A university research group tests how a planetary rover finds its own way, and needs a vehicle to do it with: a six-wheeled electric test rover for field trials in stony, sandy desert. It will build one, in its own workshop and with local shops, and will keep changing the experiments on it. The rover is a mid-priced research tool. Money should go where a failure would end a trial far from any workshop.

The group brings its own stereo camera (277 mm wide, 42 deep, 37 high, 0.5 kg), a satellite antenna with a 5/8-11 thread, two computers and a laptop, which the operator uses standing up. The sky above the antenna must stay clear.

Dust is constant, and there is no mains supply. Where the wheels only spin in loose sand, the rover must be able to work itself free. Anyone beside it, and an operator at a distance, must be able to stop it at once. It must stay put on a slope when power fails, and still be movable by hand or tow when dead.

| Need | Target or limit |
|---|---|
| Number built | 1 a year |
| Added experiment on top | 30 kg |
| Mass without it | at most 360 kg |
| Straight climb, loaded | 30° |
| Driving speed on the level | at least 0.25 m/s |
| Height difference under the front or rear pair of wheels, both still carrying | 250 mm |
| Ground clearance | at least 150 mm |
| Transport size, length × width × height | 1,700 × 1,200 × 2,000 mm |
| Camera lenses above ground | at least 1,600 mm |
| Camera view, under remote control | 80° to each side, 35° down |
| Supply for computers and sensors | 24 V, up to 250 W |
| Driving between stops | 4 hours |

The designer's answer:

**What the ground asks of the wheels**

I plan for 320 kg plus the 30 kg experiment. A 30° climb takes 350 × 9.81 × sin 30° = 1,717 N, or 395 N m at a tyre radius of 230 mm. On broken ground I count on only four wheels gripping, so each needs about 99 N m.

The worst load on one wheel comes when the rover stands on a diagonal: 1,717 N. At half the 820 mm track that twists an end axle with 1,717 × 0.41 = 704 N m.

Clearance sets the tyre size. From a 230 mm axle height I lose 50 for half the axle housing, 5 for the floor and 5 for the drain plugs, which leaves 170 mm. A 400 mm tyre would leave 140 and miss the limit. I take 460 mm tyres, 240 wide, on 8 inch rims. Three in a row with 60 mm gaps make 1,500 mm.

**Following the ground, turning, and lasting four hours**

| Choice | Taken | Rejected, and why |
|---|---|---|
| Ground following | Middle axle fixed to the hull; front and rear axles roll 20° about a lengthwise pivot | A rigid frame leaves one front wheel hanging when the other stands on a 250 mm rock. Rocker-bogie arms would have to share the 65 mm between hull and middle tyres, and each drive would need its own housing |
| Turning | Skid steering | Steered wheels add four actuators and knuckles, and need room to swing beside the hull |
| Energy | Four batteries and a petrol generator | Batteries alone need 29 A × 4 h = 116 Ah, so eight of 36 Ah: 46 kg more, against 14.5 kg for a fuelled generator |
| Getting out of sand | End axles that slide 100 mm lengthwise | A winch needs something to pull on |

Skid steering must not stall. With the end axles slid right out, 572 N on each wheel and friction of 0.7, the four end wheels resist a turn with 4 × 572 × 0.7 × 0.62 = 993 N m. That is 93 N m at each driven wheel.

The hull tapers toward both ends. At full roll the rising tyre leans in to about 217 mm from the centreline, where a parallel hull 225 mm to each side would be hit.

**Six equal wheel drives**

Two drives lie end to end in each 100 mm square housing. A 250 W motor gives 0.8 N m; through 180:1 at 75 % that is 107 N m at 16.7 rpm. Each hub runs in two taper roller bearings of its own, so skid loads bypass the reducer.

The spring-applied brake holds 2 N m at the motor, or 360 N m at the wheel, so two brakes have the torque to hold the slope. With flat batteries, the generator's charger can still lift the brakes for towing, and so can a carried battery. Each brake also has release screws behind a window in its housing.

| Axis | Needed | Available |
|---|---|---|
| Wheel | 99 N m climbing, 93 turning | 107 steady, 150 peak |
| Axle slide | about 3,050 N, or 4,300 at the wheels' peak torque; estimates to be tested | 5,000 N |
| Spring jack | (157 − 131 + 12) × 67 = 2,550 N with the axle level; 5,300 held on its bump stop | 4,000 N; 12,000 held |
| Camera tilt | 0.65 kg × 9.81 × 0.06 = 0.38 N m | 0.75 N m |

**Rolling and sliding end axles**

A hollow 50 mm pivot carries each end axle in dry, PTFE-lined bushes, since grease would collect dust. Four 8 mm dowels on a 74 mm circle pass the twist: 700 / (4 × 0.037) = 4,730 N each, or 94 MPa. A keyed rocker takes it to two springs, 70 mm either side of the pivot.

When the middle wheels lift, only these four springs keep the hull upright. At 67 N/mm they give 4 × 67,000 × 0.07² = 1,310 N m/rad, against about 520 from the weight above the pivots, an estimate. Small jacks trim the preload and bring foam spring aids in sooner; they do not lock the axle. Polyurethane stops 116 mm out end the roll at 6 kN, or 4.2 MPa.

The pivot's carriage slides on two 30 mm rods. They lie level with the actuator, so its force does not cock the carriage. Both actuators are held by one anchor on the middle axle and, in inching, load it the same way: 12,000 N × 0.13 m = 1,560 N m. Flanges welded to the hull's side walls take that twist.

**Hull, box and mast**

The hull is a welded sheet tub. Batteries lie low in it, with the electronics on a tray above. Its cover carries the computer box, a front shelf and the antenna bar. Filtered fans blow into the hull, so air leaves by a filtered outlet and any gaps, and keeps dust out.

The generator rides on the rear axle. A rack on the hull would have to reach over an axle that rolls and slides.

The camera stands on a two-part tube mast with bought pan and tilt servos.

The satellite antenna has a pole of its own, a 25 mm aluminium bar held by the antenna bar and by a stay on the computer box. Right on the antenna bar, at 1,158 mm, the tube aerial, the mast and the open laptop would shade some of its sky.

| Pieces | Material | Process for one rover |
|---|---|---|
| Hull, cover, box panels, shelf, brackets | aluminium 5052-H32 | laser-cut, folded; hull and cover welded. No tooling, but bends need radii |
| Axle housings | aluminium 6061-T6 | sawn tube and bar, welded, then machined so that seats are true |
| Hub carriers | aluminium 6061-T6 | turned, flange milled |
| Cheeks, slide plates, anchor | aluminium 6061-T6 | laser-cut or sawn, then milled and bored; paired seats in one set-up |
| Hub shafts, pivots | alloy steel 42CrMo4 | turned, seats ground |
| Rockers | steel C45 | milled, keyways broached |
| Guide rods | hardened shaft steel | cut from ground, chromed stock |
| Roll springs | spring steel | coiled, peened, preset |
| Masts, antenna tubes | aluminium 6061-T6 | sawn tube |
| Satellite antenna's pole | aluminium 6061-T6 | sawn bar, one end turned and threaded, then welded to the antenna's ground plate |

Wheels, gear motors, bearings, actuators, generator and all electronics but one relay board are bought.

**Leads across moving joints, and stopping**

One 9 mm cable serves each drive. An end axle's two cables pass side by side through the 25 mm pivot bore, then loop to allow for the slide. The camera's lead stands in a loop behind it.

A two-channel stop loop takes in a button on the shelf, one beside the laptop and a radio stop. Opening it drops the motor supply and sets every brake, while the computers stay on.

**Building and opening it**

Hubs, and each slide stacked on its pivot, are built at the bench. The middle axle is welded into the hull; slides, end housings and drives follow, then batteries, springs and the electronics tray. The cover goes on next with its box and shelf, then the computers, antennas, mast, generator and wheels.

To open the hull, the mast is unclamped and drawn out of its socket, and two people lift the cover off. Changing batteries also means taking out the electronics tray, so it is a workshop job.

**Check against the brief**

| Target | Verdict |
|---|---|
| One a year | Met: no piece needs its own tooling |
| 30 kg on top | Missed: the drives allow for it, but nothing holds it. Room is short: 127 mm of deck between box and shelf, shared with the antenna pole and without fixing holes. The 3 mm deck may sag about 4 mm under a point load, to be tested. An unfixed experiment could slide off on a slope: it needs a threaded plate, bolted through the deck to crossbars; its size, and how far the shelf must shrink, are to be worked out |
| 360 kg | 320 kg by estimate; to be weighed |
| 30° climb | Missed: the generator's petrol could leak and catch fire, as told below. Torque isn't shown either: 428 N m from four wheels against 395 leaves 33 for rolling drag, which is to be measured. More drag, as in sand, calls on their 600 N m peak, while the motors stay cool enough, or on all six wheels; that and grip are to be tested |
| 0.25 m/s | Met: 0.40 |
| 250 mm across an end pair | Met: 820 × sin 20° = 280. One axle's springs and foam aids then shift about 310 N of a wheel's 572 |
| 150 mm clearance | Met: 170 |
| Transport size | Met with the end axles drawn in: 1,532 × 1,060 × 1,885, to the top of the satellite antenna |
| Lenses at 1,600 mm | Met: 1,718 looking fully down |
| 80° and 35° | Met: 90° and 40° |
| 24 V, 250 W | Met: a 300 W converter, which draws about 12 A with its losses from its own battery pair; a charger makes good 10 A of it |
| 4 hours | To be tested. In sand I expect 17 A for driving, less 10 A of charge. Drained at 7 A, a 36 Ah pair gives about 30 Ah: 30 / 7 = 4.3 h. If a steep slope or a rock under a rear wheel stops the generator, the pair alone gives about 24 Ah in sand, 24 / 17 = 1.4 h, until someone restarts it. A 30° climb takes at least 1,717 N × 0.40 m/s / 0.75 / 24 V = 38 A, and at that rate about 18 Ah last half an hour at most. Fuel use is unmeasured; if two litres fall short, it needs a larger tank |
| Working free of sand | To be tested; slow, at 25 s a stroke |
| Clear sky over the antenna | Met: its foot stands at 1,800 mm, above the tube aerial at 1,680, the open laptop at 1,300 and the camera, which reaches 1,798 at most. Sway is to be tested |
| Desert dust and heat | Missed in the computer box: its outlet slots, four spare holes and the slot for the lock's cam are bare, so dust drifts in once the fan stops. They need a filter mat, plugs and a cover. Temperatures in hull and box are to be worked out |
| Stopping at once | To be tested: from the right, the nearest button is 580 mm in from the tyres' outer faces. If that is too far, that side needs its own. Radio range is unmeasured |
| Laptop used standing | Keys at about 1,060 mm, but the generator's rack keeps the user 386 mm from the laptop's edge: reach is to be tried, and the laptop moved back if need be |
| Cost | Not costed; prices are to be gathered before release |

Weak spots still open: the middle axle cannot rise against the hull, so a rock under a middle wheel can leave both wheels of an end axle hanging; how high a rock it can still cross is to be worked out, and the group has yet to say if that will do. The camera servos have no brakes, so the head can droop without power; its tilt needs a balancing spring. The generator shakes with the rear axle; its rack and latches are to be calculated for the shocks. I can't accept that on a 30° slope its petrol could leak and catch fire, so safe climbing is missed: at its maker's tilt limit a switch must stop it and shut its fuel and cap vent, leak-tested on a full tank at 36°, the tilt that a 30° slope and 20° of axle roll make together. That limit, the switch and the two valves are still to be worked out.

The middle brakes' release screws can be reached only in the opened hull with its electronics tray out, and the rear ones only with the generator rack off. A dead rover must move, so a socket in its right side takes a carried 24 V battery, which lifts all six brakes under the stop loop. The isolator is turned off first, so that the flat batteries don't drain it.

An M12 towing eye, screwed through the front wall into the slide plate behind it, is rated for about 3,300 N when pulled straight ahead, and for less at an angle. A 30° slope takes 1,717 of that and leaves 1,583 for drag, which is to be measured. The eye sits 118 mm off centre, so the slope's pull twists the rover with 203 N m; on firm ground the tyres resist about 720. How hard the rover is to push against its gears is untested; if hands can't move it, the wheels need a way to uncouple.

The model that follows lacks the experiment's threaded plate with its crossbars, the shorter shelf, the computer box's filter mat, plugs and slot cover, the camera's balancing spring, and the generator's tilt switch and valves; all must be made before release.

design.py (build123d, millimetres) builds the pieces and their assembly, and ends with product, the parts list, where each made piece names the folder of its shop programs. Its other words: bodies: what moves as one, the first standing still; joins: how the copies of a body hold; joints: a tree, each at 0 in the pose drawn; stops: copies that meet at the end of a range; couples: gears, screws, belts and cables; rolls: how it runs on the floor; springs: their two ends; cables: drawn only; order: each copy with the way it comes from, and how far; show: about six seconds of the product at work; along: threaded on before the wire is fixed; bends: pressed aside as the other moves; carries: the load of its use; yearly: how many are made in a year; spec: the ratings, loads, sizes and flows of such a product; drives: what moves each axis; tools: tool points with their payload. Part 1 of 6:

FILE: design.py
"""Sizes and places are in the rover's own frame: X forward, Y left, Z up, from the ground under the middle axle.
On the floor it stands turned by HEADING, with its right side to +x and its nose to +y."""

import functools
import math

from build123d import *


X, Y, Z = Vector(1, 0, 0), Vector(0, 1, 0), Vector(0, 0, 1)
BOTH = (1, -1)
ON_BASE = (Align.CENTER, Align.CENTER, Align.MIN)


def corners(a, b):
    return [(i * a, j * b) for i in BOTH for j in BOTH]


def circle_of(count, diameter, start=0):
    turns = [math.radians(start + 360 * k / count) for k in range(count)]
    return [(diameter / 2 * math.cos(t), diameter / 2 * math.sin(t)) for t in turns]


# ---------------------------------------------------------------- Threads and fasteners
# Cap screws are class 12.9. Every screw without a lock nut gets medium thread locker, and the wheel studs the strong grade.
PITCH = {2: 0.4, 2.5: 0.45, 3: 0.5, 4: 0.7, 5: 0.8, 6: 1, 8: 1.25, 10: 1.5, 12: 1.75}
CORE = {2.5: 2.05, 3: 2.5, 4: 3.3, 5: 4.2, 6: 5, 8: 6.8, 10: 8.5, 12: 10.2}
CLEAR = {2: 2.4, 2.5: 2.9, 3: 3.4, 4: 4.5, 5: 5.5, 6: 6.6, 8: 9, 10: 11, 12: 13.5}
FINE = 1.5  # pitch of the locknut and panel threads
LEAD_IN = 0.5
DOWEL_D, DOWEL_L = 8, 20  # ISO 2338 m6, in reamed holes
CAP_HEAD = {2: (3.8, 1.5), 2.5: (4.5, 2), 3: (5.5, 2.5), 4: (7, 3), 5: (8.5, 4), 6: (10, 5), 8: (13, 6), 10: (16, 8)}  # ISO 4762: head, key
BUTTON_HEAD = {3: (5.7, 2), 4: (7.6, 2.5), 5: (9.5, 3), 6: (10.5, 4), 8: (14, 5), 10: (17.5, 6)}  # ISO 7380: head, key
HEX_HEAD = {8: (13, 5.3)}  # ISO 4017: flats, height
NUT = {4: (7, 3.2, 5), 5: (8, 4.7, 6.2), 6: (10, 5.2, 7), 8: (13, 6.8, 9.2), 10: (16, 8.4, 11.4)}  # ISO 7040: flats, hexagon, overall

# ---------------------------------------------------------------- Layout
HEADING = 90
AXLE_Z, AXLE_PITCH, TRACK = 230, 520, 820
SLIDE_TRAVEL, ROLL_RANGE = 100, 20

# ---------------------------------------------------------------- Wheel: 18 x 9.5-8 tyre on an 8 inch rim
TYRE_R, TYRE_W, KNOB_H, TREAD_HALF, CARCASS = 230, 240, 7, 100, 8
KNOB_ROWS, KNOB_PITCH, KNOB_D = 48, 36, 22
BEAD_R, BEAD_HALF, RIM_R, WELL_R, RIM_T = 101, 95, 116, 86, 3
DISC_IN, DISC_T = -22, 4  # the wheel disc, from the wheel's middle plane
STUDS = circle_of(4, 110)
HUB_PILOT = 60

# ---------------------------------------------------------------- Wheel drive; sizes along the axle are from the rover's middle
AXLE_SIDE, AXLE_WALL, AXLE_HALF, END_PLATE_T, WELD_BEVEL = 100, 6, 253, 15, 4
REDUCER_D, REDUCER_FLANGE_T, REDUCER_L, RATIO = 80, 12, 110, 180
MOTOR_D, MOTOR_L, BRAKE_D, BRAKE_L, ENCODER_D, ENCODER_L = 76, 105, 58, 32, 44, 18
RELEASE_SCREWS = circle_of(2, 51, 90)  # in the brake's back; a hexagon key through the housing's window winds the brake off by hand
DRIVE_SOCKET, DRIVE_SOCKET_D, DRIVE_SOCKET_H = 12, 14, 6  # off the axis, in the encoder's end face
DRIVE_PLUG_D, DRIVE_PLUG_T, DRIVE_PLUG_NOSE, DRIVE_LEAD_D = 18, 16, 14, 9
CARRIER_AT = AXLE_HALF + END_PLATE_T + REDUCER_FLANGE_T
MOTOR_AT = CARRIER_AT - REDUCER_L
BRAKE_AT = MOTOR_AT - MOTOR_L
ENCODER_AT = BRAKE_AT - BRAKE_L
HUB_AT = TRACK / 2 + DISC_IN
CARRIER_HOLES = corners(38, 38)
CARRIER_FLANGE_D, CARRIER_FLANGE_T, CARRIER_D, CARRIER_L, SPIGOT_L = 130, 14, 84, 93, 4
BEARING_BORE, BEARING_D, BEARING_W = 30, 62, 17.25  # taper roller bearing 30206
HUB_SEAT, CUP_SEAT = BEARING_BORE + 0.015, BEARING_D - 0.025  # m5 and N7
INNER_SEAT, OUTER_SEAT, HUB_SEAL_AT, SEAL_LAND, HUB_SEAL_W = 40, 65, 85, 40, 7  # in the carrier
CARRIER_OUTSIDE = [(CARRIER_D / 2 - 1, CARRIER_L), (CARRIER_D / 2, CARRIER_L - 1), (CARRIER_D / 2, CARRIER_FLANGE_T + 2), (CARRIER_D / 2 + 2, CARRIER_FLANGE_T),
                   (CARRIER_FLANGE_D / 2, CARRIER_FLANGE_T), (CARRIER_FLANGE_D / 2, 0)]
CARRIER_INNER_BORE = [(REDUCER_D / 2 + LEAD_IN, 0), (REDUCER_D / 2, LEAD_IN), (REDUCER_D / 2, SPIGOT_L), (BEARING_D / 2 + 1, SPIGOT_L), (CUP_SEAT / 2, SPIGOT_L + 1),
                      (CUP_SEAT / 2, INNER_SEAT), (BEARING_D / 2 - 4, INNER_SEAT)]
CARRIER_OUTER_BORE = [(BEARING_D / 2 + 0.6, CARRIER_L), (CUP_SEAT / 2, CARRIER_L - 1), (CUP_SEAT / 2, OUTER_SEAT), (BEARING_D / 2 - 4, OUTER_SEAT)]
HUB_FLANGE_D, HUB_FLANGE_T, HUB_NOSE, HUB_RECESS, KEY_ACCESS = 140, 12, 8, 40, 14
HUB_SHOULDER = CARRIER_AT + OUTER_SEAT + BEARING_W - HUB_AT
HUB_NUT_AT = CARRIER_AT + INNER_SEAT - BEARING_W - HUB_AT
HUB_NUT_W, STUB_D, STUB_L = 10.7, 24.98, 46  # locknut GUK 6 (M30 x 1.5); the stub slips into the reducer's 25 H7 bore
HUB_THREAD_END = HUB_NUT_AT - HUB_NUT_W - 1.75
HUB_END = HUB_THREAD_END - STUB_L
HUB_RELIEF = (BEARING_BORE / 2 - 1.2, HUB_NUT_AT - 1, HUB_NUT_AT + 3)  # radius, from, to
HUB_SHANK = [(STUB_D / 2 - 1, HUB_END), (STUB_D / 2, HUB_END + 1), (STUB_D / 2, HUB_THREAD_END), (BEARING_BORE / 2 - 1.2, HUB_THREAD_END), (BEARING_BORE / 2, HUB_THREAD_END + 1.2),
             (BEARING_BORE / 2, HUB_RELIEF[1] + 1), (HUB_SEAT / 2, HUB_RELIEF[2] - 1), (HUB_SEAT / 2, HUB_SHOULDER), (SEAL_LAND / 2 - 1, HUB_SHOULDER),
             (SEAL_LAND / 2, HUB_SHOULDER + 2), (SEAL_LAND / 2, -HUB_FLANGE_T - 2), (SEAL_LAND / 2 + 2, -HUB_FLANGE_T),
             (HUB_FLANGE_D / 2 - 1, -HUB_FLANGE_T), (HUB_FLANGE_D / 2, 1 - HUB_FLANGE_T), (HUB_FLANGE_D / 2, -1)]
HUB_FACE = [(HUB_PILOT / 2 - 1.05, HUB_NOSE), (HUB_PILOT / 2 - 0.05, HUB_NOSE - 1), (HUB_PILOT / 2 - 0.05, 0), (HUB_FLANGE_D / 2 - 1, 0), (HUB_FLANGE_D / 2, -1)]
HUB_POCKET = [(HUB_RECESS / 2, HUB_NOSE), (HUB_RECESS / 2, -4)]
KEY_W, KEY_H, KEY_L, KEYWAY_DEPTH = 8, 7, 32, 4  # DIN 6885 A
KEY_AT = HUB_END + 3 + KEY_L / 2

# ---------------------------------------------------------------- Axle housings
SERVICE_WINDOW, WINDOW_R = 72, 8
COVER_SCREWS = [(a, b) for a in (46, -46) for b in (-33, -11, 11, 33)]  # along the axle, up
COVER_W, COVER_T = 112, 3
# Four dowels pass the axle's roll moment to the pivot: at 700 N m, 94 MPa of shear and 99 MPa on the tube's wall. The screws only clamp, with 25 kN, or 114 MPa under their hard washers.
PIVOT_SCREWS, PIVOT_DOWELS, PIVOT_WASHER = corners(27, 27), circle_of(4, 74), (10.5, 20, 2)
AXLE_FEET = [(x, y) for x in (30, -30) for y in (-195, -65, 65, 195)]
DOWEL_PROUD = 1  # inside the tube, so that a dowel's chamfer lies clear of the wall
LEAD_HOLE_D = 42

# ---------------------------------------------------------------- Hull
HULL_X, HULL_Y, CREASE_X, NOSE_Y = 450, 225, 240, 145
TAPER = math.atan2(HULL_Y - NOSE_Y, HULL_X - CREASE_X)
FLOOR_Z, FLOOR_T, WALL_T, WALL_TOP, BEND_R, SEAM_Y = AXLE_Z - AXLE_SIDE / 2, 5, 3, 620, 3, 92
DECK_Z, DECK_T, SKIRT_Z, SKIRT_T, SKIRT_GAP = 720, 3, 603, 2, 4
GASKET_T, GASKET_SQUEEZE, LEDGE_W, LEDGE_T = 6, 2, 26, 5
LEDGE_Z = WALL_TOP + GASKET_T - GASKET_SQUEEZE
GASKET_W, REST_T, REST_W, REST_NIB, REST_H = 11.5, 6, 15, 6, 40  # six rests carry the cover and set the gasket's squeeze
# The slide actuators twist the middle axle, both the same way when the rover inches. Two welded flanges pass that into the planes of the walls, and none through the floor.
AXLE_GAP, FLANGE_W, FLANGE_TOP, FLANGE_T, FLANGE_PLAY = 3, 180, 90, 5, 0.4  # the gap in the wall round the axle, and the flange over it
BREATHERS = [(240, s * 50) for s in BOTH]  # in the deck under the shelf, far from the mains units; their membranes pass the batteries' gas and no water
DRAINS, DRAIN_D = corners(222, 190), 12  # in the floor, flush inside
PANEL_Z, PANEL_W, PANEL_H, PANEL_T, FRAME_T = 485, 170, 100, 2, 8
PANEL_WINDOW, PANEL_SCREWS = (136, 68), corners(76, 41)
FAN_X, FAN_SIDE, FAN_DEPTH, FAN_SCREWS = 34, 60, 25, corners(25, 25)
FAN_FRAME_SCREWS, GRILLE_T = [(0, s * PANEL_SCREWS[0][1]) for s in BOTH], 2
FAN_WINDOW, FRAME_WINDOW = (FAN_SIDE + 4, FAN_SIDE + 8), (PANEL_WINDOW[0] + 6, PANEL_WINDOW[1] + 6)
FILTER_GRIP = 2  # a mat is larger than its window, and is pulled out by hand
SOCKET_X, SOCKET_D, TOW_SOCKET_AT = (-45, 0, 45), 16, (22.5, -20)
ISOLATOR_X, SWITCH_D, COMPUTER_SWITCH_AT, TOW_SWITCH_AT, TOW_SWITCH_DEPTH = 25, 22, (-35, 15), (-35, -15), 45
ISOLATOR_SIDE, ISOLATOR_DEPTH, ISOLATOR_BOSS, ISOLATOR_SCREWS = 60, 42, 44, corners(24, 24)
LATCH_SCREWS, KEEPER_RIVETS, RIVET_HOLE, CLINCH_HOLE, LATCH_T = [(0, 548), (0, 564)], [(-7, 638), (7, 638)], 4.1, 5.4, 2
KEEPER_AT = SKIRT_GAP + SKIRT_T
MAINS_INLET = (-85, 500)  # y, z on the rear wall
HULL_EARTH = (-128, 506)  # y, z of the screw on the rear wall
COVER_EARTH, STUD_HOLE, EARTH_L = (-10, -110), 5, 12  # a flush stud in the deck
COIL_AT, COIL_SIDE, COIL_PITCH, COIL_TURNS = (-300, -90, 665), 25, 8, 22  # the cover's coiled earth lead
LEAD_CLIP_AT, SIDE_LEADS, SIDE_TIE_AT, SIDE_TIE_D, SIDE_TIE_LEAN = (30, 681), (7, 6), (80, -258, 565), 15, 20  # the clip on the skirt's right side, and the tie on the two leads below it

# ---------------------------------------------------------------- End axle slide and roll pivot; x as at the front, drawn in; y and z from the pivot's axis
PLATE_W, PLATE_T, PLATE_LEDGE, PLATE_EAR, PLATE_FILLET = 280, 15, 60, 96, 8
BULKHEAD_X, NOSE_PLATE_X = 197, HULL_X - WALL_T - PLATE_T
# The guide rods lie level with the actuator, so that its force does not cock the carriage.
ROD_D, ROD_Y, ROD_Z, ROD_SUNK, ROD_CHAMFER, ROD_THREAD = 30, 118, 130, 10, 1, 23
ROD_L = NOSE_PLATE_X - BULKHEAD_X - PLATE_T + 2 * ROD_SUNK
WIPER_D, WIPER_W, NOSE_SCREWS, NOSE_NOTCH = 72, 8, corners(68, 30), 102
TOW_EYE_AT, TOW_EYE_THREAD = (ROD_Y, 166), 20.5  # y, z; its tip passes over the cheek at the end of the slide, and its ring clears the rolled axle
PIVOT_D, PIVOT_PLAY, PIVOT_LAND, PIVOT_BORE, PIVOT_THREAD = 50, 0.04, 56, 25, 45  # f7; locknut GUK 9 (M45 x 1.5)
# The bushes are lined with PTFE and run dry. Their bores are as fitted.
PIVOT_BUSH, ROD_BUSH, BUSH_L, BUSH_PRESS = (PIVOT_D + 0.03, 55, 65, 2.5), (ROD_D + 0.06, 34, 42, 2), 26, 0.04  # bore, seat, flange, its thickness
CHEEK_T, CHEEK_TOP, CHEEK_LOW, CHEEK_FOOT, CHEEK_NECK, CHEEK_EAR, CHEEK_NOTCH, CHEEK_R = 26, 155, -38, 36, 88, 142, 30, 12
INNER_CHEEK_X = BULKHEAD_X + PLATE_T + ROD_BUSH[3]
OUTER_CHEEK_X = NOSE_PLATE_X - SLIDE_TRAVEL - ROD_BUSH[3] - CHEEK_T
CARRIAGE_X = (INNER_CHEEK_X + OUTER_CHEEK_X + CHEEK_T) / 2
PIVOT_FLANGE_D, PIVOT_FLANGE_T, PIVOT_SPIGOT, END_PLAY, THRUST_T, THRUST_D, PIVOT_NUT_W = 98, 14, 40, 0.3, 3, 68, 12.3
PIVOT_X = AXLE_PITCH - AXLE_SIDE / 2
PIVOT_SHOULDER = OUTER_CHEEK_X + CHEEK_T + PIVOT_BUSH[3] - PIVOT_X
PIVOT_STEP = INNER_CHEEK_X - PIVOT_BUSH[3] - END_PLAY - PIVOT_X
PIVOT_END = PIVOT_STEP - THRUST_T - PIVOT_NUT_W - 2
JOURNAL_R = (PIVOT_D - PIVOT_PLAY) / 2
PIVOT_RELIEF = (PIVOT_THREAD / 2 - 1.2, PIVOT_STEP - 5.5, PIVOT_STEP - 2.5)
PIVOT_SHANK = [(PIVOT_THREAD / 2 - 1.2, PIVOT_END), (PIVOT_THREAD / 2, PIVOT_END + 1.2), (PIVOT_THREAD / 2, PIVOT_STEP), (JOURNAL_R - LEAD_IN, PIVOT_STEP), (JOURNAL_R, PIVOT_STEP + 1),
               (JOURNAL_R, PIVOT_SHOULDER), (PIVOT_LAND / 2 - LEAD_IN, PIVOT_SHOULDER), (PIVOT_LAND / 2, PIVOT_SHOULDER + 1.5), (PIVOT_LAND / 2, -PIVOT_FLANGE_T - 2),
               (PIVOT_LAND / 2 + 2, -PIVOT_FLANGE_T), (PIVOT_FLANGE_D / 2 - 1, -PIVOT_FLANGE_T), (PIVOT_FLANGE_D / 2, 1 - PIVOT_FLANGE_T), (PIVOT_FLANGE_D / 2, -1)]
PIVOT_FACE = [(PIVOT_SPIGOT / 2 - 1.05, 5), (PIVOT_SPIGOT / 2 - 0.05, 4), (PIVOT_SPIGOT / 2 - 0.05, 0), (PIVOT_FLANGE_D / 2 - 1, 0), (PIVOT_FLANGE_D / 2, -1)]
# With one wheel on a rock the rover stands on a diagonal, and 700 N m pass from pivot to rocker: 130 MPa on the flanks of two keys.
ROCKER_KEY_W, ROCKER_KEY_H, ROCKER_KEY_L, PIVOT_KEYWAY, ROCKER_KEYWAY = 14, 9, 56, 5.5, 3.8  # DIN 6885 A
ROCKER_T, ROCKER_HUB_R, ROCKER_LOW, ROCKER_FILLET = 60, 36, -37, 8.5
ROCKER_FLAT, PAD_Z, PAD_INNER_Z, PAD_END, PAD_END_Z = 32.5, 8, 4, 110, 2  # the hub's flats and the pads' slopes leave the springs room at the end of the roll
FLOOR_ROLL = ROLL_RANGE + 3  # the rocker would reach the floor only at three times the static squeeze of its bump stop
# The read head looks down on a coded magnetic strip round the rocker's hub, so that its gap stays the same over the whole roll.
MAGNET_AT, MAGNET_W, MAGNET_T, MAGNET_ARC, SENSOR_GAP = -23, 10, 1.5, 70, 0.5  # along the pivot, from the rocker's middle
SENSOR_Z, SENSOR_THREAD, BRIDGE_THREAD = 48, 8, 34
SENSOR_SCREWS = [(s * 12, SENSOR_Z) for s in (-1, 1)]
# The bump stops are fixed under the cheeks' ears, right below the rods, and take that moment as 6 kN, or 4.2 MPa.
STOP_Y, STOP_Z, STOP_W, STOP_H, STOP_PLATE_T, STOP_THREAD = 116, 64, 24, 20, 10, 12
EAR_Z = STOP_Z + STOP_H + STOP_PLATE_T
# With the middle wheels off the ground, only the four springs keep the hull upright: at 67 N/mm they give 1320 N m/rad, against 520 from its weight and the payload.
# On the bump stop with its jack right out, a spring is 94.7 long (85.5 solid). It is preset, so that it keeps its free length there.
SPRING_Y, SPRING_Z, SPRING_D, SPRING_WIRE, SPRING_COILS, SPRING_FITTED, SPRING_FREE = 70, 20, 60, 9, 7.5, 131, 157
SEAT_D, SEAT_T, SEAT_GUIDE, SEAT_H, SEAT_TIP = 54, 4, 41, 10, 35
# The lower seat swivels on a pin just below the roll's axis, which keeps it within 2.2 of the spring's line while the spring is loaded.
# At full roll it has swung 21 degrees outward on the rising side and 18 inward on the other, and its spring clears the rocker by 1.9 or more.
SWIVEL_Z, SEAT_PIN_D, LEG_D, LEG_LOW, LEG_SLOT, SEAT_SWING = -6, 12, 24, 10, (46, 24.5), (21, 24)  # its swing inward and outward
SEAT_BUSH, ADJUSTER_BUSH = (SEAT_PIN_D + 0.05, 14, 15), (25.04, 28, 20)  # bore as fitted, seat, length
SEAT_RISE = SPRING_Z - SWIVEL_Z
AID_D, AID_H, AID_STUD, ADJUSTER_STROKE = 32, 60, 8, 12  # at the stroke's end the spring aids touch their seats, and the roll is two thirds stiffer
ADJUSTER_NOSE = SPRING_FITTED - SEAT_H - ADJUSTER_STROKE - AID_H
ADJUSTER_T = CHEEK_TOP - SPRING_Z - SPRING_FITTED
# The upper seat slides on a guide in the bridge, which takes the spring's side force and end moment; the jack's rod only pushes.
GUIDE_D, GUIDE_PLAY, GUIDE_PRESS, GUIDE_L = 25, 0.02, 0.03, ADJUSTER_BUSH[2] + ADJUSTER_STROKE
GUIDE_HEAD, GUIDE_HEAD_T, GUIDE_COUNTERBORE = 35, 3, 36
CUP_DEPTH = GUIDE_L + 1
JACK_SIDE, JACK_H, JACK_FLANGE, JACK_SCREWS, JACK_PILOT, JACK_ROD, JACK_STUD = 42, 48, 5, corners(27, 13), 20, 14, 10
SEAT_CONE = [(SEAT_TIP / 2, SEAT_RISE + SEAT_H), (SEAT_GUIDE / 2, SEAT_RISE + 4), (SEAT_GUIDE / 2, SEAT_RISE), (SEAT_D / 2, SEAT_RISE)]
SEAT_LEG = [(LEG_D / 2 - 3, -LEG_LOW), (LEG_D / 2, 3 - LEG_LOW), (LEG_D / 2, SEAT_RISE - SEAT_T - 3), (LEG_D / 2 + 3, SEAT_RISE - SEAT_T), (SEAT_D / 2, SEAT_RISE - SEAT_T)]
UPPER_SEAT = [(SEAT_TIP / 2, -ADJUSTER_NOSE), (SEAT_GUIDE / 2, -6), (SEAT_GUIDE / 2, 0), (SEAT_D / 2, 0), (SEAT_D / 2, ADJUSTER_T)]
UPPER_SEAT_BORE = [(ADJUSTER_BUSH[1] / 2 + LEAD_IN, ADJUSTER_T), (ADJUSTER_BUSH[1] / 2, ADJUSTER_T - LEAD_IN), (ADJUSTER_BUSH[1] / 2, ADJUSTER_T - ADJUSTER_BUSH[2]),
                   (GUIDE_D / 2 + 0.5, ADJUSTER_T - ADJUSTER_BUSH[2]), (GUIDE_D / 2 + 0.5, ADJUSTER_T - CUP_DEPTH)]
BRIDGE_W, BRIDGE_T, PIN_ACCESS, SENSOR_LEAD = 190, 12, 26, (-23, 32)
GUIDE = [((GUIDE_D - GUIDE_PLAY) / 2 - LEAD_IN, -GUIDE_L), ((GUIDE_D - GUIDE_PLAY) / 2, 1.5 - GUIDE_L), ((GUIDE_D - GUIDE_PLAY) / 2, 0), ((GUIDE_D + GUIDE_PRESS) / 2, 0),
         ((GUIDE_D + GUIDE_PRESS) / 2, BRIDGE_T - GUIDE_HEAD_T), (GUIDE_HEAD / 2, BRIDGE_T - GUIDE_HEAD_T), (GUIDE_HEAD / 2, BRIDGE_T)]
BRIDGE_L = OUTER_CHEEK_X + CHEEK_T - INNER_CHEEK_X
BRIDGE_SCREWS, STOP_SCREWS = corners((BRIDGE_L - CHEEK_T) / 2, SPRING_Y), [(s * (BRIDGE_L - CHEEK_T) / 2, 0) for s in BOTH]
BRIDGE_TOP = AXLE_Z + CHEEK_TOP + BRIDGE_T
PIN_D, PIN_L, PIN_SUNK, PIN_THREAD, PIN_SEAT_THREAD = 16, 40, 20, 18, 21  # ISO 7379 shoulder screw, M12; half of its shoulder is sunk in a bored seat
EYE_D, EYE_H, ACTUATOR_TUBE, ACTUATOR_TIE_X = 32, PIN_L - PIN_SUNK, 36, 166
EYE_Z = ROD_Z - EYE_H / 2
# The web's length spaces the cheeks, and so sets the pivot's end play.
WEB_L, WEB_W, WEB_LOW, WEB_THREAD = BRIDGE_L - 2 * CHEEK_T, 50, 60, 21
WEB_DOWELS = [(s * 16, (WEB_LOW + EYE_Z) / 2) for s in BOTH]
WEB_SCREWS = [(y, z + s * 18) for y, z in WEB_DOWELS for s in BOTH]
AXLE_TOP = AXLE_Z + AXLE_SIDE / 2
# The anchor spans the service window below it, and stands on the tube's full wall at each end. Its screws are tightened to 6 N m.
ANCHOR_L, ANCHOR_W, ANCHOR_H, ANCHOR_X, ANCHOR_FOOT = 90, 100, AXLE_Z + EYE_Z - AXLE_TOP, 18, 14
ANCHOR_SCREWS = [at for y in (26, 41) for at in corners(36, y)]
ANCHOR_COUNTERBORE, ANCHOR_DOWELS, ANCHOR_DOWEL_DEPTH, TUNNEL_W, TUNNEL_H = 11, [(34, 0), (-34, 0)], DOWEL_L - AXLE_WALL + 1, 50, 30
TUNNEL_LEAD_Z = AXLE_TOP + 18

# ---------------------------------------------------------------- Batteries and electronics
BATTERY_L, BATTERY_W, BATTERY_H, BATTERY_X, BATTERY_Y = 195, 130, 165, 123, 123  # size U1
TERMINALS, TERMINAL_H, TERMINAL_THREAD, FUSE_H = [(40, 72), (-40, 72)], 8, 12, 16  # plus, minus
LUG_T, LUG_REACH, LUG_H = 2, 14, 14
HOLD_Y, HOLD_W, HOLD_T, HOLD_GAP = 72, 30, 3, 1.5
HOLD_PAD_L, HOLD_TOP = 110, FLOOR_Z + BATTERY_H + GASKET_T - GASKET_SQUEEZE  # a foam pad under each strap takes up the battery's tolerance
HOLD_SCREWS = [(36, 0), (BULKHEAD_X + PLATE_T / 2, AXLE_Z + PLATE_LEDGE - AXLE_TOP)]  # x, and height over the middle axle
DIVIDER_L, DIVIDER_W, DIVIDER_T, DIVIDER_SCREWS = 110, 48, 12, (-35, 35)
TRAY_Z, TRAY_T, TRAY_BOLTS = 450, 4, corners(BULKHEAD_X + PLATE_T / 2, ROD_Y)
TRAY_OUTLINE = [(385, 115), (240, 180), (-240, 180), (-385, 115)]  # left half
TRAY_SLOTS = [(190, 0, 56, 144), (-190, 0, 56, 144), (0, 28, 44, 100)]  # x, y, length, width
CASE_FLANGE, CASE_BASE = 10, 2
CASES = {"Motor controller": (116, 100, 38), "Actuator driver": (100, 60, 28), "Charger": (150, 96, 50), "Drive computer": (170, 130, 85), "Contactor": (80, 50, 62), "Fuse block": (110, 60, 36),
         "Autonomy computer": (220, 170, 80), "Network switch": (160, 86, 30), "Converter": (150, 84, 42), "Satellite receiver": (150, 70, 34), "Inertial unit": (76, 48, 26),
         "Radio stop": (110, 70, 58), "Mains box": (110, 60, 44), "Safety relay": (120, 60, 45)}
TRAY_UNITS = {"Motor controller": [(130, -128, 0), (0, -128, 0), (-130, -128, 0)], "Actuator driver": [(-135, 135, 180)], "Charger": [(-300, 62, 180), (-300, -62, 0)],
              "Drive computer": [(310, 0, 90)], "Contactor": [(150, 145, 180)], "Fuse block": [(95, 48, 180)], "Mains box": [(-85, 0, 90)],
              "Safety relay": [(92, -38, 0)]}  # x, y, turn
BOARD_AT, BOARD_L, BOARD_W, BOARD_T, BOARD_R, STANDOFF_H = (0, 130), 150, 90, 1.6, 3, 10
BOARD_HOLES = [(x, s * 40) for x in (-70, 0, 70) for s in BOTH]
BOARD_PLUGS = {**{f"J{k + 1}": (x, -30) for k, x in enumerate((34, 50, -10, 6, -54, -38))},  # brakes
               "J7": (-58, 30), "J8": (-20, 30), "J9": (12, 30), "J11": (40, 30),  # supply, safety relay, contactor coil, radio stop and beacon
               "J10": (-68, -21), "J12": (60, 14)}  # the controllers' brake outputs, tow switch

# ---------------------------------------------------------------- Blue box
BOX_L, BOX_W, BOX_T, BOX_X, BOX_TOP, RUNNER_T = 470, 656, 3, -292, 1030, 3
BOX_BASE = DECK_Z + RUNNER_T
BOX_H = BOX_TOP - BOX_BASE - 2 * BOX_T  # inside
BOX_Z = (BOX_TOP + BOX_BASE) / 2
ANGLE_LEG, ANGLE_T, GAUGE = 30, 5, 20
LONG_HOLES, CROSS_HOLES, UPRIGHT_HOLES = (-180, -60, 60, 180), (-240, -80, 80, 240), (-100, 0, 100)
LONG_L, CROSS_L, UPRIGHT_L = BOX_L - 2 * BOX_T, BOX_W - 2 * BOX_T - 2 * ANGLE_LEG, BOX_H - 2 * ANGLE_LEG
ROW_X, ROW_Y, ROW_Z = BOX_L / 2 - BOX_T - GAUGE, BOX_W / 2 - BOX_T - GAUGE, BOX_H / 2 - GAUGE
SIDE_SCREWS = [(x, s * ROW_Z) for s in BOTH for x in LONG_HOLES] + [(s * ROW_X, z) for s in BOTH for z in UPRIGHT_HOLES]
FRONT_SCREWS = [(y, s * ROW_Z) for s in BOTH for y in CROSS_HOLES] + [(s * ROW_Y, z) for s in BOTH for z in UPRIGHT_HOLES]
FLOOR_SCREWS = [(x, s * ROW_Y) for s in BOTH for x in LONG_HOLES] + [(ROW_X, y) for y in CROSS_HOLES]
HINGE_Y, HINGE_W, HINGE_HOLES, HINGE_DROP, LEAF_T, HATCH_OPEN = 250, 44, (-12, 12), 45, 3, 110
RAIL_HOLES = [s * HINGE_Y + k for s in BOTH for k in HINGE_HOLES]
HATCH_X = BOX_X - BOX_L / 2
HATCH_W, HATCH_H = BOX_W - 2, BOX_TOP - BOX_BASE - 2
HINGE_AT = (HATCH_X - BOX_T - LEAF_T, BOX_TOP + LEAF_T)  # x, z
VENT_AT, VENT_SIDE, VENT_DEPTH, VENT_FAN, VENT_SCREWS = (-205, 842), 122, 18, 92, corners(41.25, 41.25)  # y, z; 92 mm fan, holes 82.5 apart
HANDLE_Z, HANDLE_HOLES, LOCK_Z, LOCK_D = 778, (-52, 52), 743, 16
CAM_X, CAM_T, CAM_W, CAM_PLAY = 17, 4, 16, 0.5  # behind the hatch's outer face
NOTCH_Z, NOTCH_DEPTH, NOTCH_H, NOTCH_LEADS = 955, 10, 26, (8, 0, -8)  # in the right side's rear edge, for the laptop's leads
TOP_HANDLE_X, TOP_HANDLE_HOLES = -455, (-40, 40)
# Power, network, satellite antenna, aerial, joystick, camera, head and stop loop: y, z on the front wall
BOX_SOCKETS = [(y, 790) for y in (-255, -215, -175, -135, -60, -20, 20, -95)]
BOX_BUTTON, RESET_AT = (-225, 266), (-165, 266)  # on the top, beside the laptop
SPARE_HOLE, HATCH_SPARES, SIDE_SPARES = 4, [(s * 282, 739) for s in BOTH], [(-319, 782), (-243, 782)]  # y, z and x, z
TETHER_AT, TETHER_THREAD, TETHER_RING, TETHER_WIRE, TETHER_RISE = (-485, 120), 13, 28, 8, 19  # the eye bolt under the box
BOX_MOUNTS = [(x, y) for x in (-385, -125) for y in (130, -130)]
RUNNER_L, RUNNER_W, RUNNER_X = 300, 40, -255
BOBBIN_D, BOBBIN_H = 25, 20
RACK_L, RACK_W = 380, 540  # the computers' shelf in the box
BOX_UNITS = {"Autonomy computer": [(-255, 180, 180), (-255, -180, 0)], "Network switch": [(-425, 0, -90)], "Converter": [(-315, 0, -90)], "Satellite receiver": [(-215, 0, -90)],
             "Inertial unit": [(-140, 0, -90)]}
STRAP_Y, STRAP_W, STRAP_T, BUCKLE_Z = 213, 25, 1.5, 835
LAPTOP_AT, LAPTOP_W, LAPTOP_L, LAPTOP_T, LID_LEAN, PAD_H = (-152, 52), 360, 244, 24, 12, 4  # x of its hinge, y
LAPTOP_PADS = [(-LAPTOP_L / 2 + x, y) for x, y in corners(90, 115)]
WHIP_AT = (-73, -308)
BUNDLE_AT, BUNDLE_D, BUNDLE_LEAN = (-257, -BOX_W / 2 - 7, 964), 12, 30  # the tie round the laptop's leads
COUPLER_AT, COUPLER_L = (-172, -BOX_W / 2 - 7, 1000), 54

# ---------------------------------------------------------------- Antenna bar
POLE_AT, POLE_D, POLE_WALL, POLE_TOP = (-24, 62), 25, 3, 1225
BUNG_HEAD, BUNG_L, BUNG_RIB, BUNG_RIBS, BUNG_TIGHT = 3, 12, 1, (-2, -5, -8), 0.8  # shank of the tube caps
FOOT_L, FOOT_W, FOOT_T, FOOT_SCREWS = 56, 100, 6, corners(17, 38)
STAY_T, STAY_Z, STAY_HOLE, STAY_SPOTS = 4, 1022, 32, CROSS_HOLES[:3]  # it ties both poles to the blue box
BAR_Z, BAR_OFFSET, GPS_Y, BEACON_Y = 1128, 32, -195, 290
BAR_X, BAR_ENDS = POLE_AT[0] - BAR_OFFSET, (GPS_Y - 26, BEACON_Y + 26)
POLE_L, BAR_L = POLE_TOP - DECK_Z - FOOT_T, BAR_ENDS[1] - BAR_ENDS[0]
CROSS_SIDE, CROSS_BLOCK_L, CROSS_BORE = 40, 76, 25.3
STEM_THREAD, STEM_PITCH, STEM_L, STEM_STUD = 15.875, 25.4 / 11, 52, 20  # 5/8-11 UNC survey thread
STEM = [(STEM_THREAD / 2 - 1.7, STEM_STUD), (STEM_THREAD / 2, STEM_STUD - 1.7), (STEM_THREAD / 2, 0), (POLE_D / 2, 0)]
STEM_RELIEF = (STEM_THREAD / 2 - 1.7, 0, 4)
STEM_Z = BAR_Z + 30
GPS_Z = 1800  # the satellite antenna's foot, above the tube aerial, the camera and the laptop
GPS_POLE_L, GPS_TIES = GPS_Z - STAY_Z + 17, (-150, -500)
GROUND_PLATE, GROUND_PLATE_T = (60, 130), 3
AERIAL_D, AERIAL_Z, AERIAL_TOP, AERIAL_SCREWS = 68, 1185, 1680, (12, 30)

# ---------------------------------------------------------------- Front shelf
SHELF_Z, SHELF_T, SHELF_OUTLINE = 805, 6, [(455, 140), (230, 200), (70, 200)]  # left half
SHELF_POSTS, SHELF_POST_D = [(x, s * y) for x, y in ((405, 55), (295, 115), (190, 60)) for s in BOTH], 25
SHELF_POST_L, SHELF_POST_THREAD = SHELF_Z - DECK_Z, 20
TAB_W, TAB_TOP, TAB_R = 92, 885, 8
JOYSTICK_AT, JOYSTICK_SCREWS = (365, 0), corners(15, 70)
SHELF_UNITS, RADIO_PLUG, RADIO_PLUG_L = {"Radio stop": [(135, -160, 0)]}, (25, 22), 20  # its plug: along and up its outer side
SHELF_BUTTON = (125, 50)

# ---------------------------------------------------------------- Mast and camera head
MAST_X, MAST_D, MAST_WALL, MAST_FOOT, MAST_JOINT = 522, 45, 3, 440, 1270
TOP_D, TOP_WALL, TOP_FOOT, MAST_TOP, MAST_PIN_Z, MAST_PIN_HOLE = 38, 2, 1150, 1664, 1212, 6.1
CLAMP_W, CLAMP_H, CLAMP_L, CLAMP_R, CLAMP_BORE, CLAMP_SLIT, CLAMP_Y, CLAMP_LEVELS = 92, 40, 68, 3, 45.05, 2, 33, (490, 858)
CLAMP_X = MAST_X - CLAMP_L / 2
FOOT_BORE, FOOT_THREAD = 52, 22  # the socket at the mast's foot; its rubber bush lets the mast lean 5 degrees on its way out
SPACER_D, SPACER_L = 22, CLAMP_X - HULL_X
COLLAR_D, COLLAR_SOCKET, COLLAR_H, WING_Z = 56, 16, 20, 10
COLLAR_OUTSIDE = [(COLLAR_D / 2 - 1, -COLLAR_SOCKET), (COLLAR_D / 2, 1 - COLLAR_SOCKET), (COLLAR_D / 2, COLLAR_H)]
COLLAR_BORE = [(MAST_D / 2 + 0.6, -COLLAR_SOCKET), (MAST_D / 2 + 0.1, LEAD_IN - COLLAR_SOCKET), (MAST_D / 2 + 0.1, 0), (TOP_D / 2 + 0.1, 0), (TOP_D / 2 + 0.1, COLLAR_H)]
PLUG_L, PLUG_HEAD, PLUG_THREAD, PLUG_SCREWS = 24, 6, 12, [(0, 9), (0, -9)]
PLUG_R = TOP_D / 2 - TOP_WALL - 0.1
MAST_PLUG = [(PLUG_R - 1, -PLUG_L), (PLUG_R, 1 - PLUG_L), (PLUG_R, 0), (TOP_D / 2, 0), (TOP_D / 2, PLUG_HEAD)]
HEAD_Z, HEAD_T, HEAD_W, PAN_X = MAST_TOP + PLUG_HEAD, 4, 40, 580
SERVO_W, SERVO_L, SERVO_H, SERVO_NOSE, HORN_D, HORN_H = 35.6, 50.6, 35.5, 12.5, 22, 5  # Dynamixel 28 size
SERVO_HOLES, SERVO_THREAD, HORN_HOLES = [(x, s * 14) for x in (-25, -33) for s in BOTH], 7, circle_of(4, 16, 45)
BRACKET_T, TILT_RISE, CAMERA_RISE = 2, 45, 23
PAN_Z = HEAD_Z + HORN_H
TILT_Z = PAN_Z + TILT_RISE
TILT_SIDE_HOLES = [(-9, -24), (9, -24)]  # in the tilt servo's narrow sides, from its axis
CAMERA_L, CAMERA_W, CAMERA_H, CAMERA_X, CAMERA_PLATE_T = 277, 42, 37, 38, 3  # three lenses 120 apart
CAMERA_SCREWS, CAMERA_END_SCREWS = corners(12, 10), [(0, 100), (0, -100)]
POD_SIZE, POD_X, POD_Z, POD_CLAMP_Z, POD_CLAMP_T, POD_SCREWS = (36, 76, 158), 562, 1536, 1566, 12, (-31, 31)
TIE_W, TIE_T = 5, 1.2
# Cable ties: z, mast, and the leads (x and y from its axis, diameter)
UPPER_TIE, MIDDLE_TIE, LOWER_TIE = (1595, TOP_D, [(-17, -16, 7)]), (1155, MAST_D, [(-19, -19, 7), (29, 22, 26)]), (920, MAST_D, [(-10, -25, 7), (6, 36, 26)])

# ---------------------------------------------------------------- Generator and its rack
GENERATOR_AT = (-638, 14, 315)
GENERATOR_ROWS = [(-205, 94, 36, 246, 34), (-192, 108, 22, 268, 44), (-160, 117, 15, 293, 54), (-95, 121, 12, 320, 62), (0, 121, 12, 330, 62), (105, 120, 12, 329, 60),
                  (170, 115, 14, 318, 54), (200, 104, 22, 300, 48)]  # y, half width, bottom, top, shoulder radius
GENERATOR_SKIRT, HOOK_Y, HOOK_W, HOOK_Z, HOOK_REACH = 114, 146, 8, 34, 7
RACK_LATCH_SCREWS = [(17, s * 11) for s in BOTH]
RACK_T, RACK_ENDS, RACK_HALF = 8, (-782, -495), 182
RACK_Z = GENERATOR_AT[2] - RACK_T
ROOT_X = -AXLE_PITCH - AXLE_SIDE / 2
GUSSET_L, GUSSET_DROP = 145, 110
HOOKS = [(GENERATOR_AT[0] + s * GENERATOR_SKIRT, GENERATOR_AT[1] + y, s) for s in BOTH for y in (HOOK_Y, -HOOK_Y)]
OUTLET_AT = (-38, 228)  # x, z on the generator's panel


# ================================================================ Modelling helpers
def facing(at, normal, x_dir=None):
    """A place whose z axis is the normal."""
    return Location(Plane(origin=at, z_dir=normal) if x_dir is None else Plane(origin=at, x_dir=x_dir, z_dir=normal))


def upright(at, normal):
    """A place on a wall: z out of it, y up."""
    return facing(at, normal, Z.cross(Vector(normal)))


def level(spots, z):
    return [(x, y, z) for x, y in spots]


def block(x, y, z, radius=0, about=Axis.Z, mode=Mode.ADD):
    """A box between two limits on each axis; its edges along one axis may be rounded."""
    solid = Solid.make_box(abs(x[1] - x[0]), abs(y[1] - y[0]), abs(z[1] - z[0]), Plane((min(x), min(y), min(z))))
    add(solid.fillet(radius, solid.edges().filter_by(about)) if radius else solid, mode=mode)


def span(size, middle=0):
    return (middle - size / 2, middle + size / 2)


def rods(diameter, spots, along, length, mode=Mode.ADD):
    with Locations(*[facing(at, along) for at in spots]):
        Cylinder(diameter / 2, length, align=ON_BASE, mode=mode)


def holes(diameter, spots, along, depth):
    rods(diameter, spots, along, depth, Mode.SUBTRACT)


def blind_threads(size, spots, along, depth):
    """Threads, and their core holes three pitches deeper."""
    holes(size, spots, along, depth)
    holes(CORE[size], spots, along, depth + 3 * PITCH[size])


def half_section(points, rounds=()):
    """A half section (radius, z) to revolve; rounds: (corner number, radius)."""
    with BuildSketch(Plane.XZ) as sketch:
        Polygon(*points, align=None)
        for k, radius in rounds:
            fillet(sketch.vertices().sort_by_distance((*points[k], 0))[0], radius)
    return sketch.sketch


def ring(inside, outside, low, high):
    return half_section([(inside / 2, low), (outside / 2, low), (outside / 2, high), (inside / 2, high)])


def relief(radius, low, high):
    revolve(ring(2 * radius, 2 * radius + 6, low, high), Axis.Z, mode=Mode.SUBTRACT)


def plate(length, width, radius=0, drilled=None, plane=Plane.XY):
    """A rectangular blank with its holes: {diameter: spots}."""
    with BuildSketch(plane) as sketch:
        RectangleRounded(length, width, radius) if radius else Rectangle(length, width)
        pierce(drilled or {})
    return sketch.sketch


def pierce(drilled):
    for diameter, spots in drilled.items():
        with Locations(*spots):
            Circle(diameter / 2, mode=Mode.SUBTRACT)


def mirrored(left_half):
    return [*left_half, *[(x, -y) for x, y in reversed(left_half)]]


def both_sides(right_half):
    return [*right_half, *[(-x, y) for x, y in reversed(right_half)]]


def bores_of(part, *diameters):
    return [e for e in part.edges().filter_by(GeomType.CIRCLE) if e.is_closed and any(abs(2 * e.radius - d) < 1e-4 for d in diameters)]


def bent_strip(points, thickness, plane=Plane.XZ, radius=None):
    """The section of a bent sheet along its middle line; the inside radius is one thickness, if no other is given."""
    with BuildSketch(plane) as sketch:
        with BuildLine():
            FilletPolyline(*points, radius=(radius or thickness) + thickness / 2)
        trace(line_width=thickness)
    return sketch.sketch


# ================================================================ Standard parts
def hexagon(flats, plane=Plane.XY):
    with BuildSketch(plane) as sketch:
        RegularPolygon(flats / 2, 6, major_radius=False)
    return sketch.sketch


@functools.cache
def make_cap_screw(d, length):
    head, key = CAP_HEAD[d]
    with BuildPart() as part:
        revolve(half_section([(0, -length), (0.4 * d, -length), (d / 2, 0.1 * d - length), (d / 2, 0), (head / 2, 0), (head / 2, 0.9 * d), (head / 2 - 0.1 * d, d), (0, d)]), Axis.Z)
        extrude(hexagon(key, Plane.XY.offset(d)), -0.55 * d, mode=Mode.SUBTRACT)
    return part.part


@functools.cache
def make_button_screw(d, length):
    head, key = BUTTON_HEAD[d]
    with BuildPart() as part:
        with BuildSketch(Plane.XZ):
            with BuildLine():
                Polyline((0.65 * key, 0.55 * d), (0, 0.55 * d), (0, -length), (0.4 * d, -length), (d / 2, 0.1 * d - length), (d / 2, 0), (head / 2, 0), (head / 2, 0.08 * d))
                RadiusArc((head / 2, 0.08 * d), (0.65 * key, 0.55 * d), -0.6 * head)
            make_face()
        revolve(axis=Axis.Z)
        extrude(hexagon(key, Plane.XY.offset(0.55 * d)), -0.35 * d, mode=Mode.SUBTRACT)
    return part.part


def make_hex_bolt(d, length):
    flats, height = HEX_HEAD[d]
    with BuildPart() as part:
        extrude(hexagon(flats), height)
        revolve(half_section([(0, -length), (0.425 * d, -length), (d / 2, 0.075 * d - length), (d / 2, 0), (0, 0)]), Axis.Z)
    return part.part


@functools.cache
def make_set_screw(d, length):
    with BuildPart() as part:
        revolve(half_section([(0, -length), (d / 2 - 0.6, -length), (d / 2, 0.6 - length), (d / 2, 0), (0, 0)]), Axis.Z)
        extrude(hexagon(d / 2), -0.5 * d, mode=Mode.SUBTRACT)
    return part.part


@functools.cache
def make_lock_nut(d):
    flats, height, overall = NUT[d]
    with BuildPart() as part:
        extrude(hexagon(flats), height)
        Cylinder(0.46 * flats, overall, align=ON_BASE)
        holes(d, [(0, 0, 0)], Z, overall)
    return part.part


@functools.cache
def make_thin_nut(d, flats, height):
    with BuildPart() as part:
        extrude(hexagon(flats), height)
        holes(d, [(0, 0, 0)], Z, height)
    return part.part


@functools.cache
def make_washer(bore, outside, thickness):
    with BuildPart() as part:
        revolve(ring(bore, outside, 0, thickness), Axis.Z)
    return part.part


@functools.cache
def make_rivet(grip):
    with BuildPart() as part:
        with BuildSketch(Plane.XZ):
            with BuildLine():
                Polyline((3.5, 0), (2, 0), (2, -grip), (3.5, -grip))
                RadiusArc((3.5, -grip), (0, -grip - 2.4), 3.8)
                Line((0, -grip - 2.4), (0, 2.4))
                RadiusArc((0, 2.4), (3.5, 0), 3.8)
            make_face()
        revolve(axis=Axis.Z)
    return part.part


@functools.cache
def make_shaft_nut(thread, outside, width):
    """GUK slotted nut with a nylon insert: it locks itself, and is set from its end with a castle socket."""
    body = 0.65 * width
    with BuildPart() as part:
        revolve(half_section([(thread / 2, 0), (outside / 2 - 3, 0), (outside / 2, 1.5), (outside / 2, body), (outside / 2 - 2.5, body), (outside / 2 - 2.5, width), (thread / 2, width)], [(5, 1.5)]), Axis.Z)
        with PolarLocations(outside / 2, 4):
            Box(4, 5, width, align=ON_BASE, mode=Mode.SUBTRACT)
    return part.part


@functools.cache
def make_dowel(d=DOWEL_D, length=DOWEL_L):
    with BuildPart() as part:
        Cylinder(d / 2, length, align=ON_BASE)
        chamfer(part.edges().filter_by(GeomType.CIRCLE), 0.1 * d)
    return part.part


def make_key(length, width, height):
    with BuildPart() as part:
        with BuildSketch():
            SlotOverall(length, width)
        extrude(amount=height)
    return part.part


def make_dry_bush(bore, seat, flange, flange_t):
    """z = 0 is the underside of its flange."""
    r, end = (seat + BUSH_PRESS) / 2, flange_t - BUSH_L
    with BuildPart() as part:
        revolve(half_section([(r - LEAD_IN, end), (r, end + 1.2), (r, 0), (flange / 2, 0), (flange / 2, flange_t), (bore / 2 + LEAD_IN, flange_t), (bore / 2, flange_t - LEAD_IN),
                              (bore / 2, end + LEAD_IN), (bore / 2 + LEAD_IN, end)]), Axis.Z)
    return part.part


def make_plain_bush(bore, seat, length):
    r = (seat + BUSH_PRESS) / 2
    with BuildPart() as part:
        revolve(half_section([(bore / 2, 0), (r - 0.3, 0), (r, 0.8), (r, length - 0.8), (r - 0.3, length), (bore / 2 + 0.3, length), (bore / 2, length - 0.3)]), Axis.Z)
    return part.part

@functools.cache
def make_lip_seal(shaft, outside, width):
    with BuildPart() as part:
        r, big = shaft / 2, outside / 2
        revolve(half_section([(big, 0), (big, width), (r, width), (r + 1.5, width - 2), (r, 1.5), (r + 1, 0.5), (r + 3, 1.5), (r + 3.5, width - 2), (big - 2, width - 2), (big - 2, 0)]), Axis.Z)
    return part.part


def make_clinch_nut():
    with BuildPart() as part:
        revolve(half_section([(2, -0.9), (CLINCH_HOLE / 2, -0.9), (CLINCH_HOLE / 2, 0), (3.95, 0), (3.95, 2), (2, 2)]), Axis.Z)
    return part.part


def make_clinch_stud():
    with BuildPart() as part:
        revolve(half_section([(0, 0), (STUD_HOLE / 2, 0), (STUD_HOLE / 2, EARTH_L - 0.6), (STUD_HOLE / 2 - 0.6, EARTH_L), (0, EARTH_L)]), Axis.Z)
    return part.part


def make_shoulder_screw():
    with BuildPart() as part:
        revolve(half_section([(0, -PIN_THREAD), (6, -PIN_THREAD), (6, 0), (PIN_D / 2, 0), (PIN_D / 2, PIN_L), (12, PIN_L), (12, PIN_L + 11), (0, PIN_L + 11)]), Axis.Z)
        extrude(hexagon(8, Plane.XY.offset(PIN_L + 11)), -6, mode=Mode.SUBTRACT)
    return part.part


def make_gland():
    with BuildPart() as part:
        revolve(half_section([(0, -8), (8, -8), (8, 0), (7.6, 0), (7.6, 5.5), (10.6, 5.5), (10.6, 19), (10, 20.1), (7.6, 25), (0, 25)]), Axis.Z)
        extrude(hexagon(19), 3.5)
        holes(10, [(0, 0, -8)], Z, 33)
    return part.part


@functools.cache
def make_grommet(hole, wall, bore):
    """z = 0 is the wall's upper face."""
    r = hole / 2
    with BuildPart() as part:
        revolve(half_section([(bore / 2, 2), (r + 3, 2), (r + 3, 0), (r, 0), (r, -wall), (r + 2, -wall), (r, -wall - 2), (bore / 2, -wall - 2)]), Axis.Z)
    return part.part


@functools.cache
def make_lug(d):
    """A ring lug with its barrel turned up."""
    with BuildPart() as part:
        block(span(2 * d), (-d, LUG_REACH + d), (0, LUG_T), d - 0.5)
        rods(2 * d - 1, [(0, LUG_REACH, 0)], Z, LUG_H)
        holes(d + 0.4, [(0, 0, 0)], Z, LUG_T)
    return part.part


# ================================================================ Wheel and drive; z points out along the axle
def make_tyre():
    crown, half = TYRE_R - KNOB_H, TYRE_W / 2
    shoulder, lining = math.sqrt(crown**2 - TREAD_HALF**2), crown - CARCASS
    inside = (lining * shoulder / crown, lining * TREAD_HALF / crown)
    with BuildPart() as knob:
        with Locations((0, 0, crown - 2)):
            Cone(KNOB_D / 2 + 0.5, KNOB_D / 2 - 1.5, KNOB_H + 1.8, align=ON_BASE)
        holes(7, [(0, 0, TYRE_R)], -Z, 3)
    with BuildPart() as lug:
        with BuildSketch(Plane.XZ):
            Polygon((shoulder - 4, TREAD_HALF - 1), (shoulder + 3, TREAD_HALF + 2), (194, half - 6), (176, half), (176, half - 5), align=None)
        extrude(amount=6, both=True)
    with BuildPart() as part:
        with BuildSketch(Plane.XZ):
            with BuildLine():
                ThreePointArc((shoulder, -TREAD_HALF), (crown, 0), (shoulder, TREAD_HALF))
                ThreePointArc((inside[0], -inside[1]), (lining, 0), inside)
                for s in BOTH:
                    ThreePointArc((shoulder, s * TREAD_HALF), (185, s * 115), (165, s * half))
                    ThreePointArc((165, s * half), (138, s * 115), (RIM_R + 1, s * 99))
                    Polyline((RIM_R + 1, s * 99), (RIM_R + 1, s * BEAD_HALF), (BEAD_R, s * BEAD_HALF), (BEAD_R, s * 82), (RIM_R, s * 84))
                    ThreePointArc((RIM_R, s * 84), (160, s * (half - CARCASS)), (inside[0], s * inside[1]))
            make_face()
            with Locations(*[(r, s * z) for r, z in ((171, half - 1.5), (136, half - 6.5)) for s in BOTH]):
                Circle(1.8)  # sidewall ribs
        revolve(axis=Axis.Z)
        tread = []
        for row in range(KNOB_ROWS):
            turn = Rot(0, 0, 360 * row / KNOB_ROWS)
            across = (-2.5, -1.5, -0.5, 0.5, 1.5, 2.5) if row % 2 == 0 else (-2, -1, 0, 1, 2)
            tread += [turn * Rot(0, 90 - math.degrees(k * KNOB_PITCH / crown), 0) * knob.part for k in across]
            tread += [turn * Rot(flip, 0, 0) * lug.part for flip in (0, 180)]
        add(tread)
    return part.part


def make_rim():
    seat, well, lip, disc = BEAD_R - RIM_T, WELL_R - RIM_T, BEAD_HALF + RIM_T, DISC_IN + DISC_T
    with BuildPart() as part:
        revolve(half_section([(RIM_R, lip + 4), (RIM_R, BEAD_HALF), (BEAD_R, BEAD_HALF), (BEAD_R, 72), (WELL_R, 60), (WELL_R, -35), (BEAD_R, -50), (BEAD_R, -BEAD_HALF), (RIM_R, -BEAD_HALF),
                              (RIM_R, -lip - 4), (RIM_R - RIM_T, -lip - 4), (RIM_R - 6, -lip), (seat, -lip), (seat, -51), (well, -36), (well, DISC_IN), (HUB_PILOT / 2 + 1, DISC_IN),
                              (HUB_PILOT / 2, DISC_IN + 1), (HUB_PILOT / 2, disc), (well - 9, disc), (well, disc + 9), (well, 61), (seat, 73), (seat, lip), (RIM_R - 6, lip), (RIM_R - RIM_T, lip + 4)],
                             [(12, 5), (21, 8), (22, 6), (23, 5)]), Axis.Z)
        revolve(half_section([(66, disc), (68, disc + 2), (70, disc + 2), (72, disc)]), Axis.Z)  # stiffening ring
        holes(CLEAR[10], level(STUDS, DISC_IN), Z, DISC_T)
        rods(8, [(0, -91.5, 65)], (0, 0.6, 0.8), 30)  # valve
    return part.part
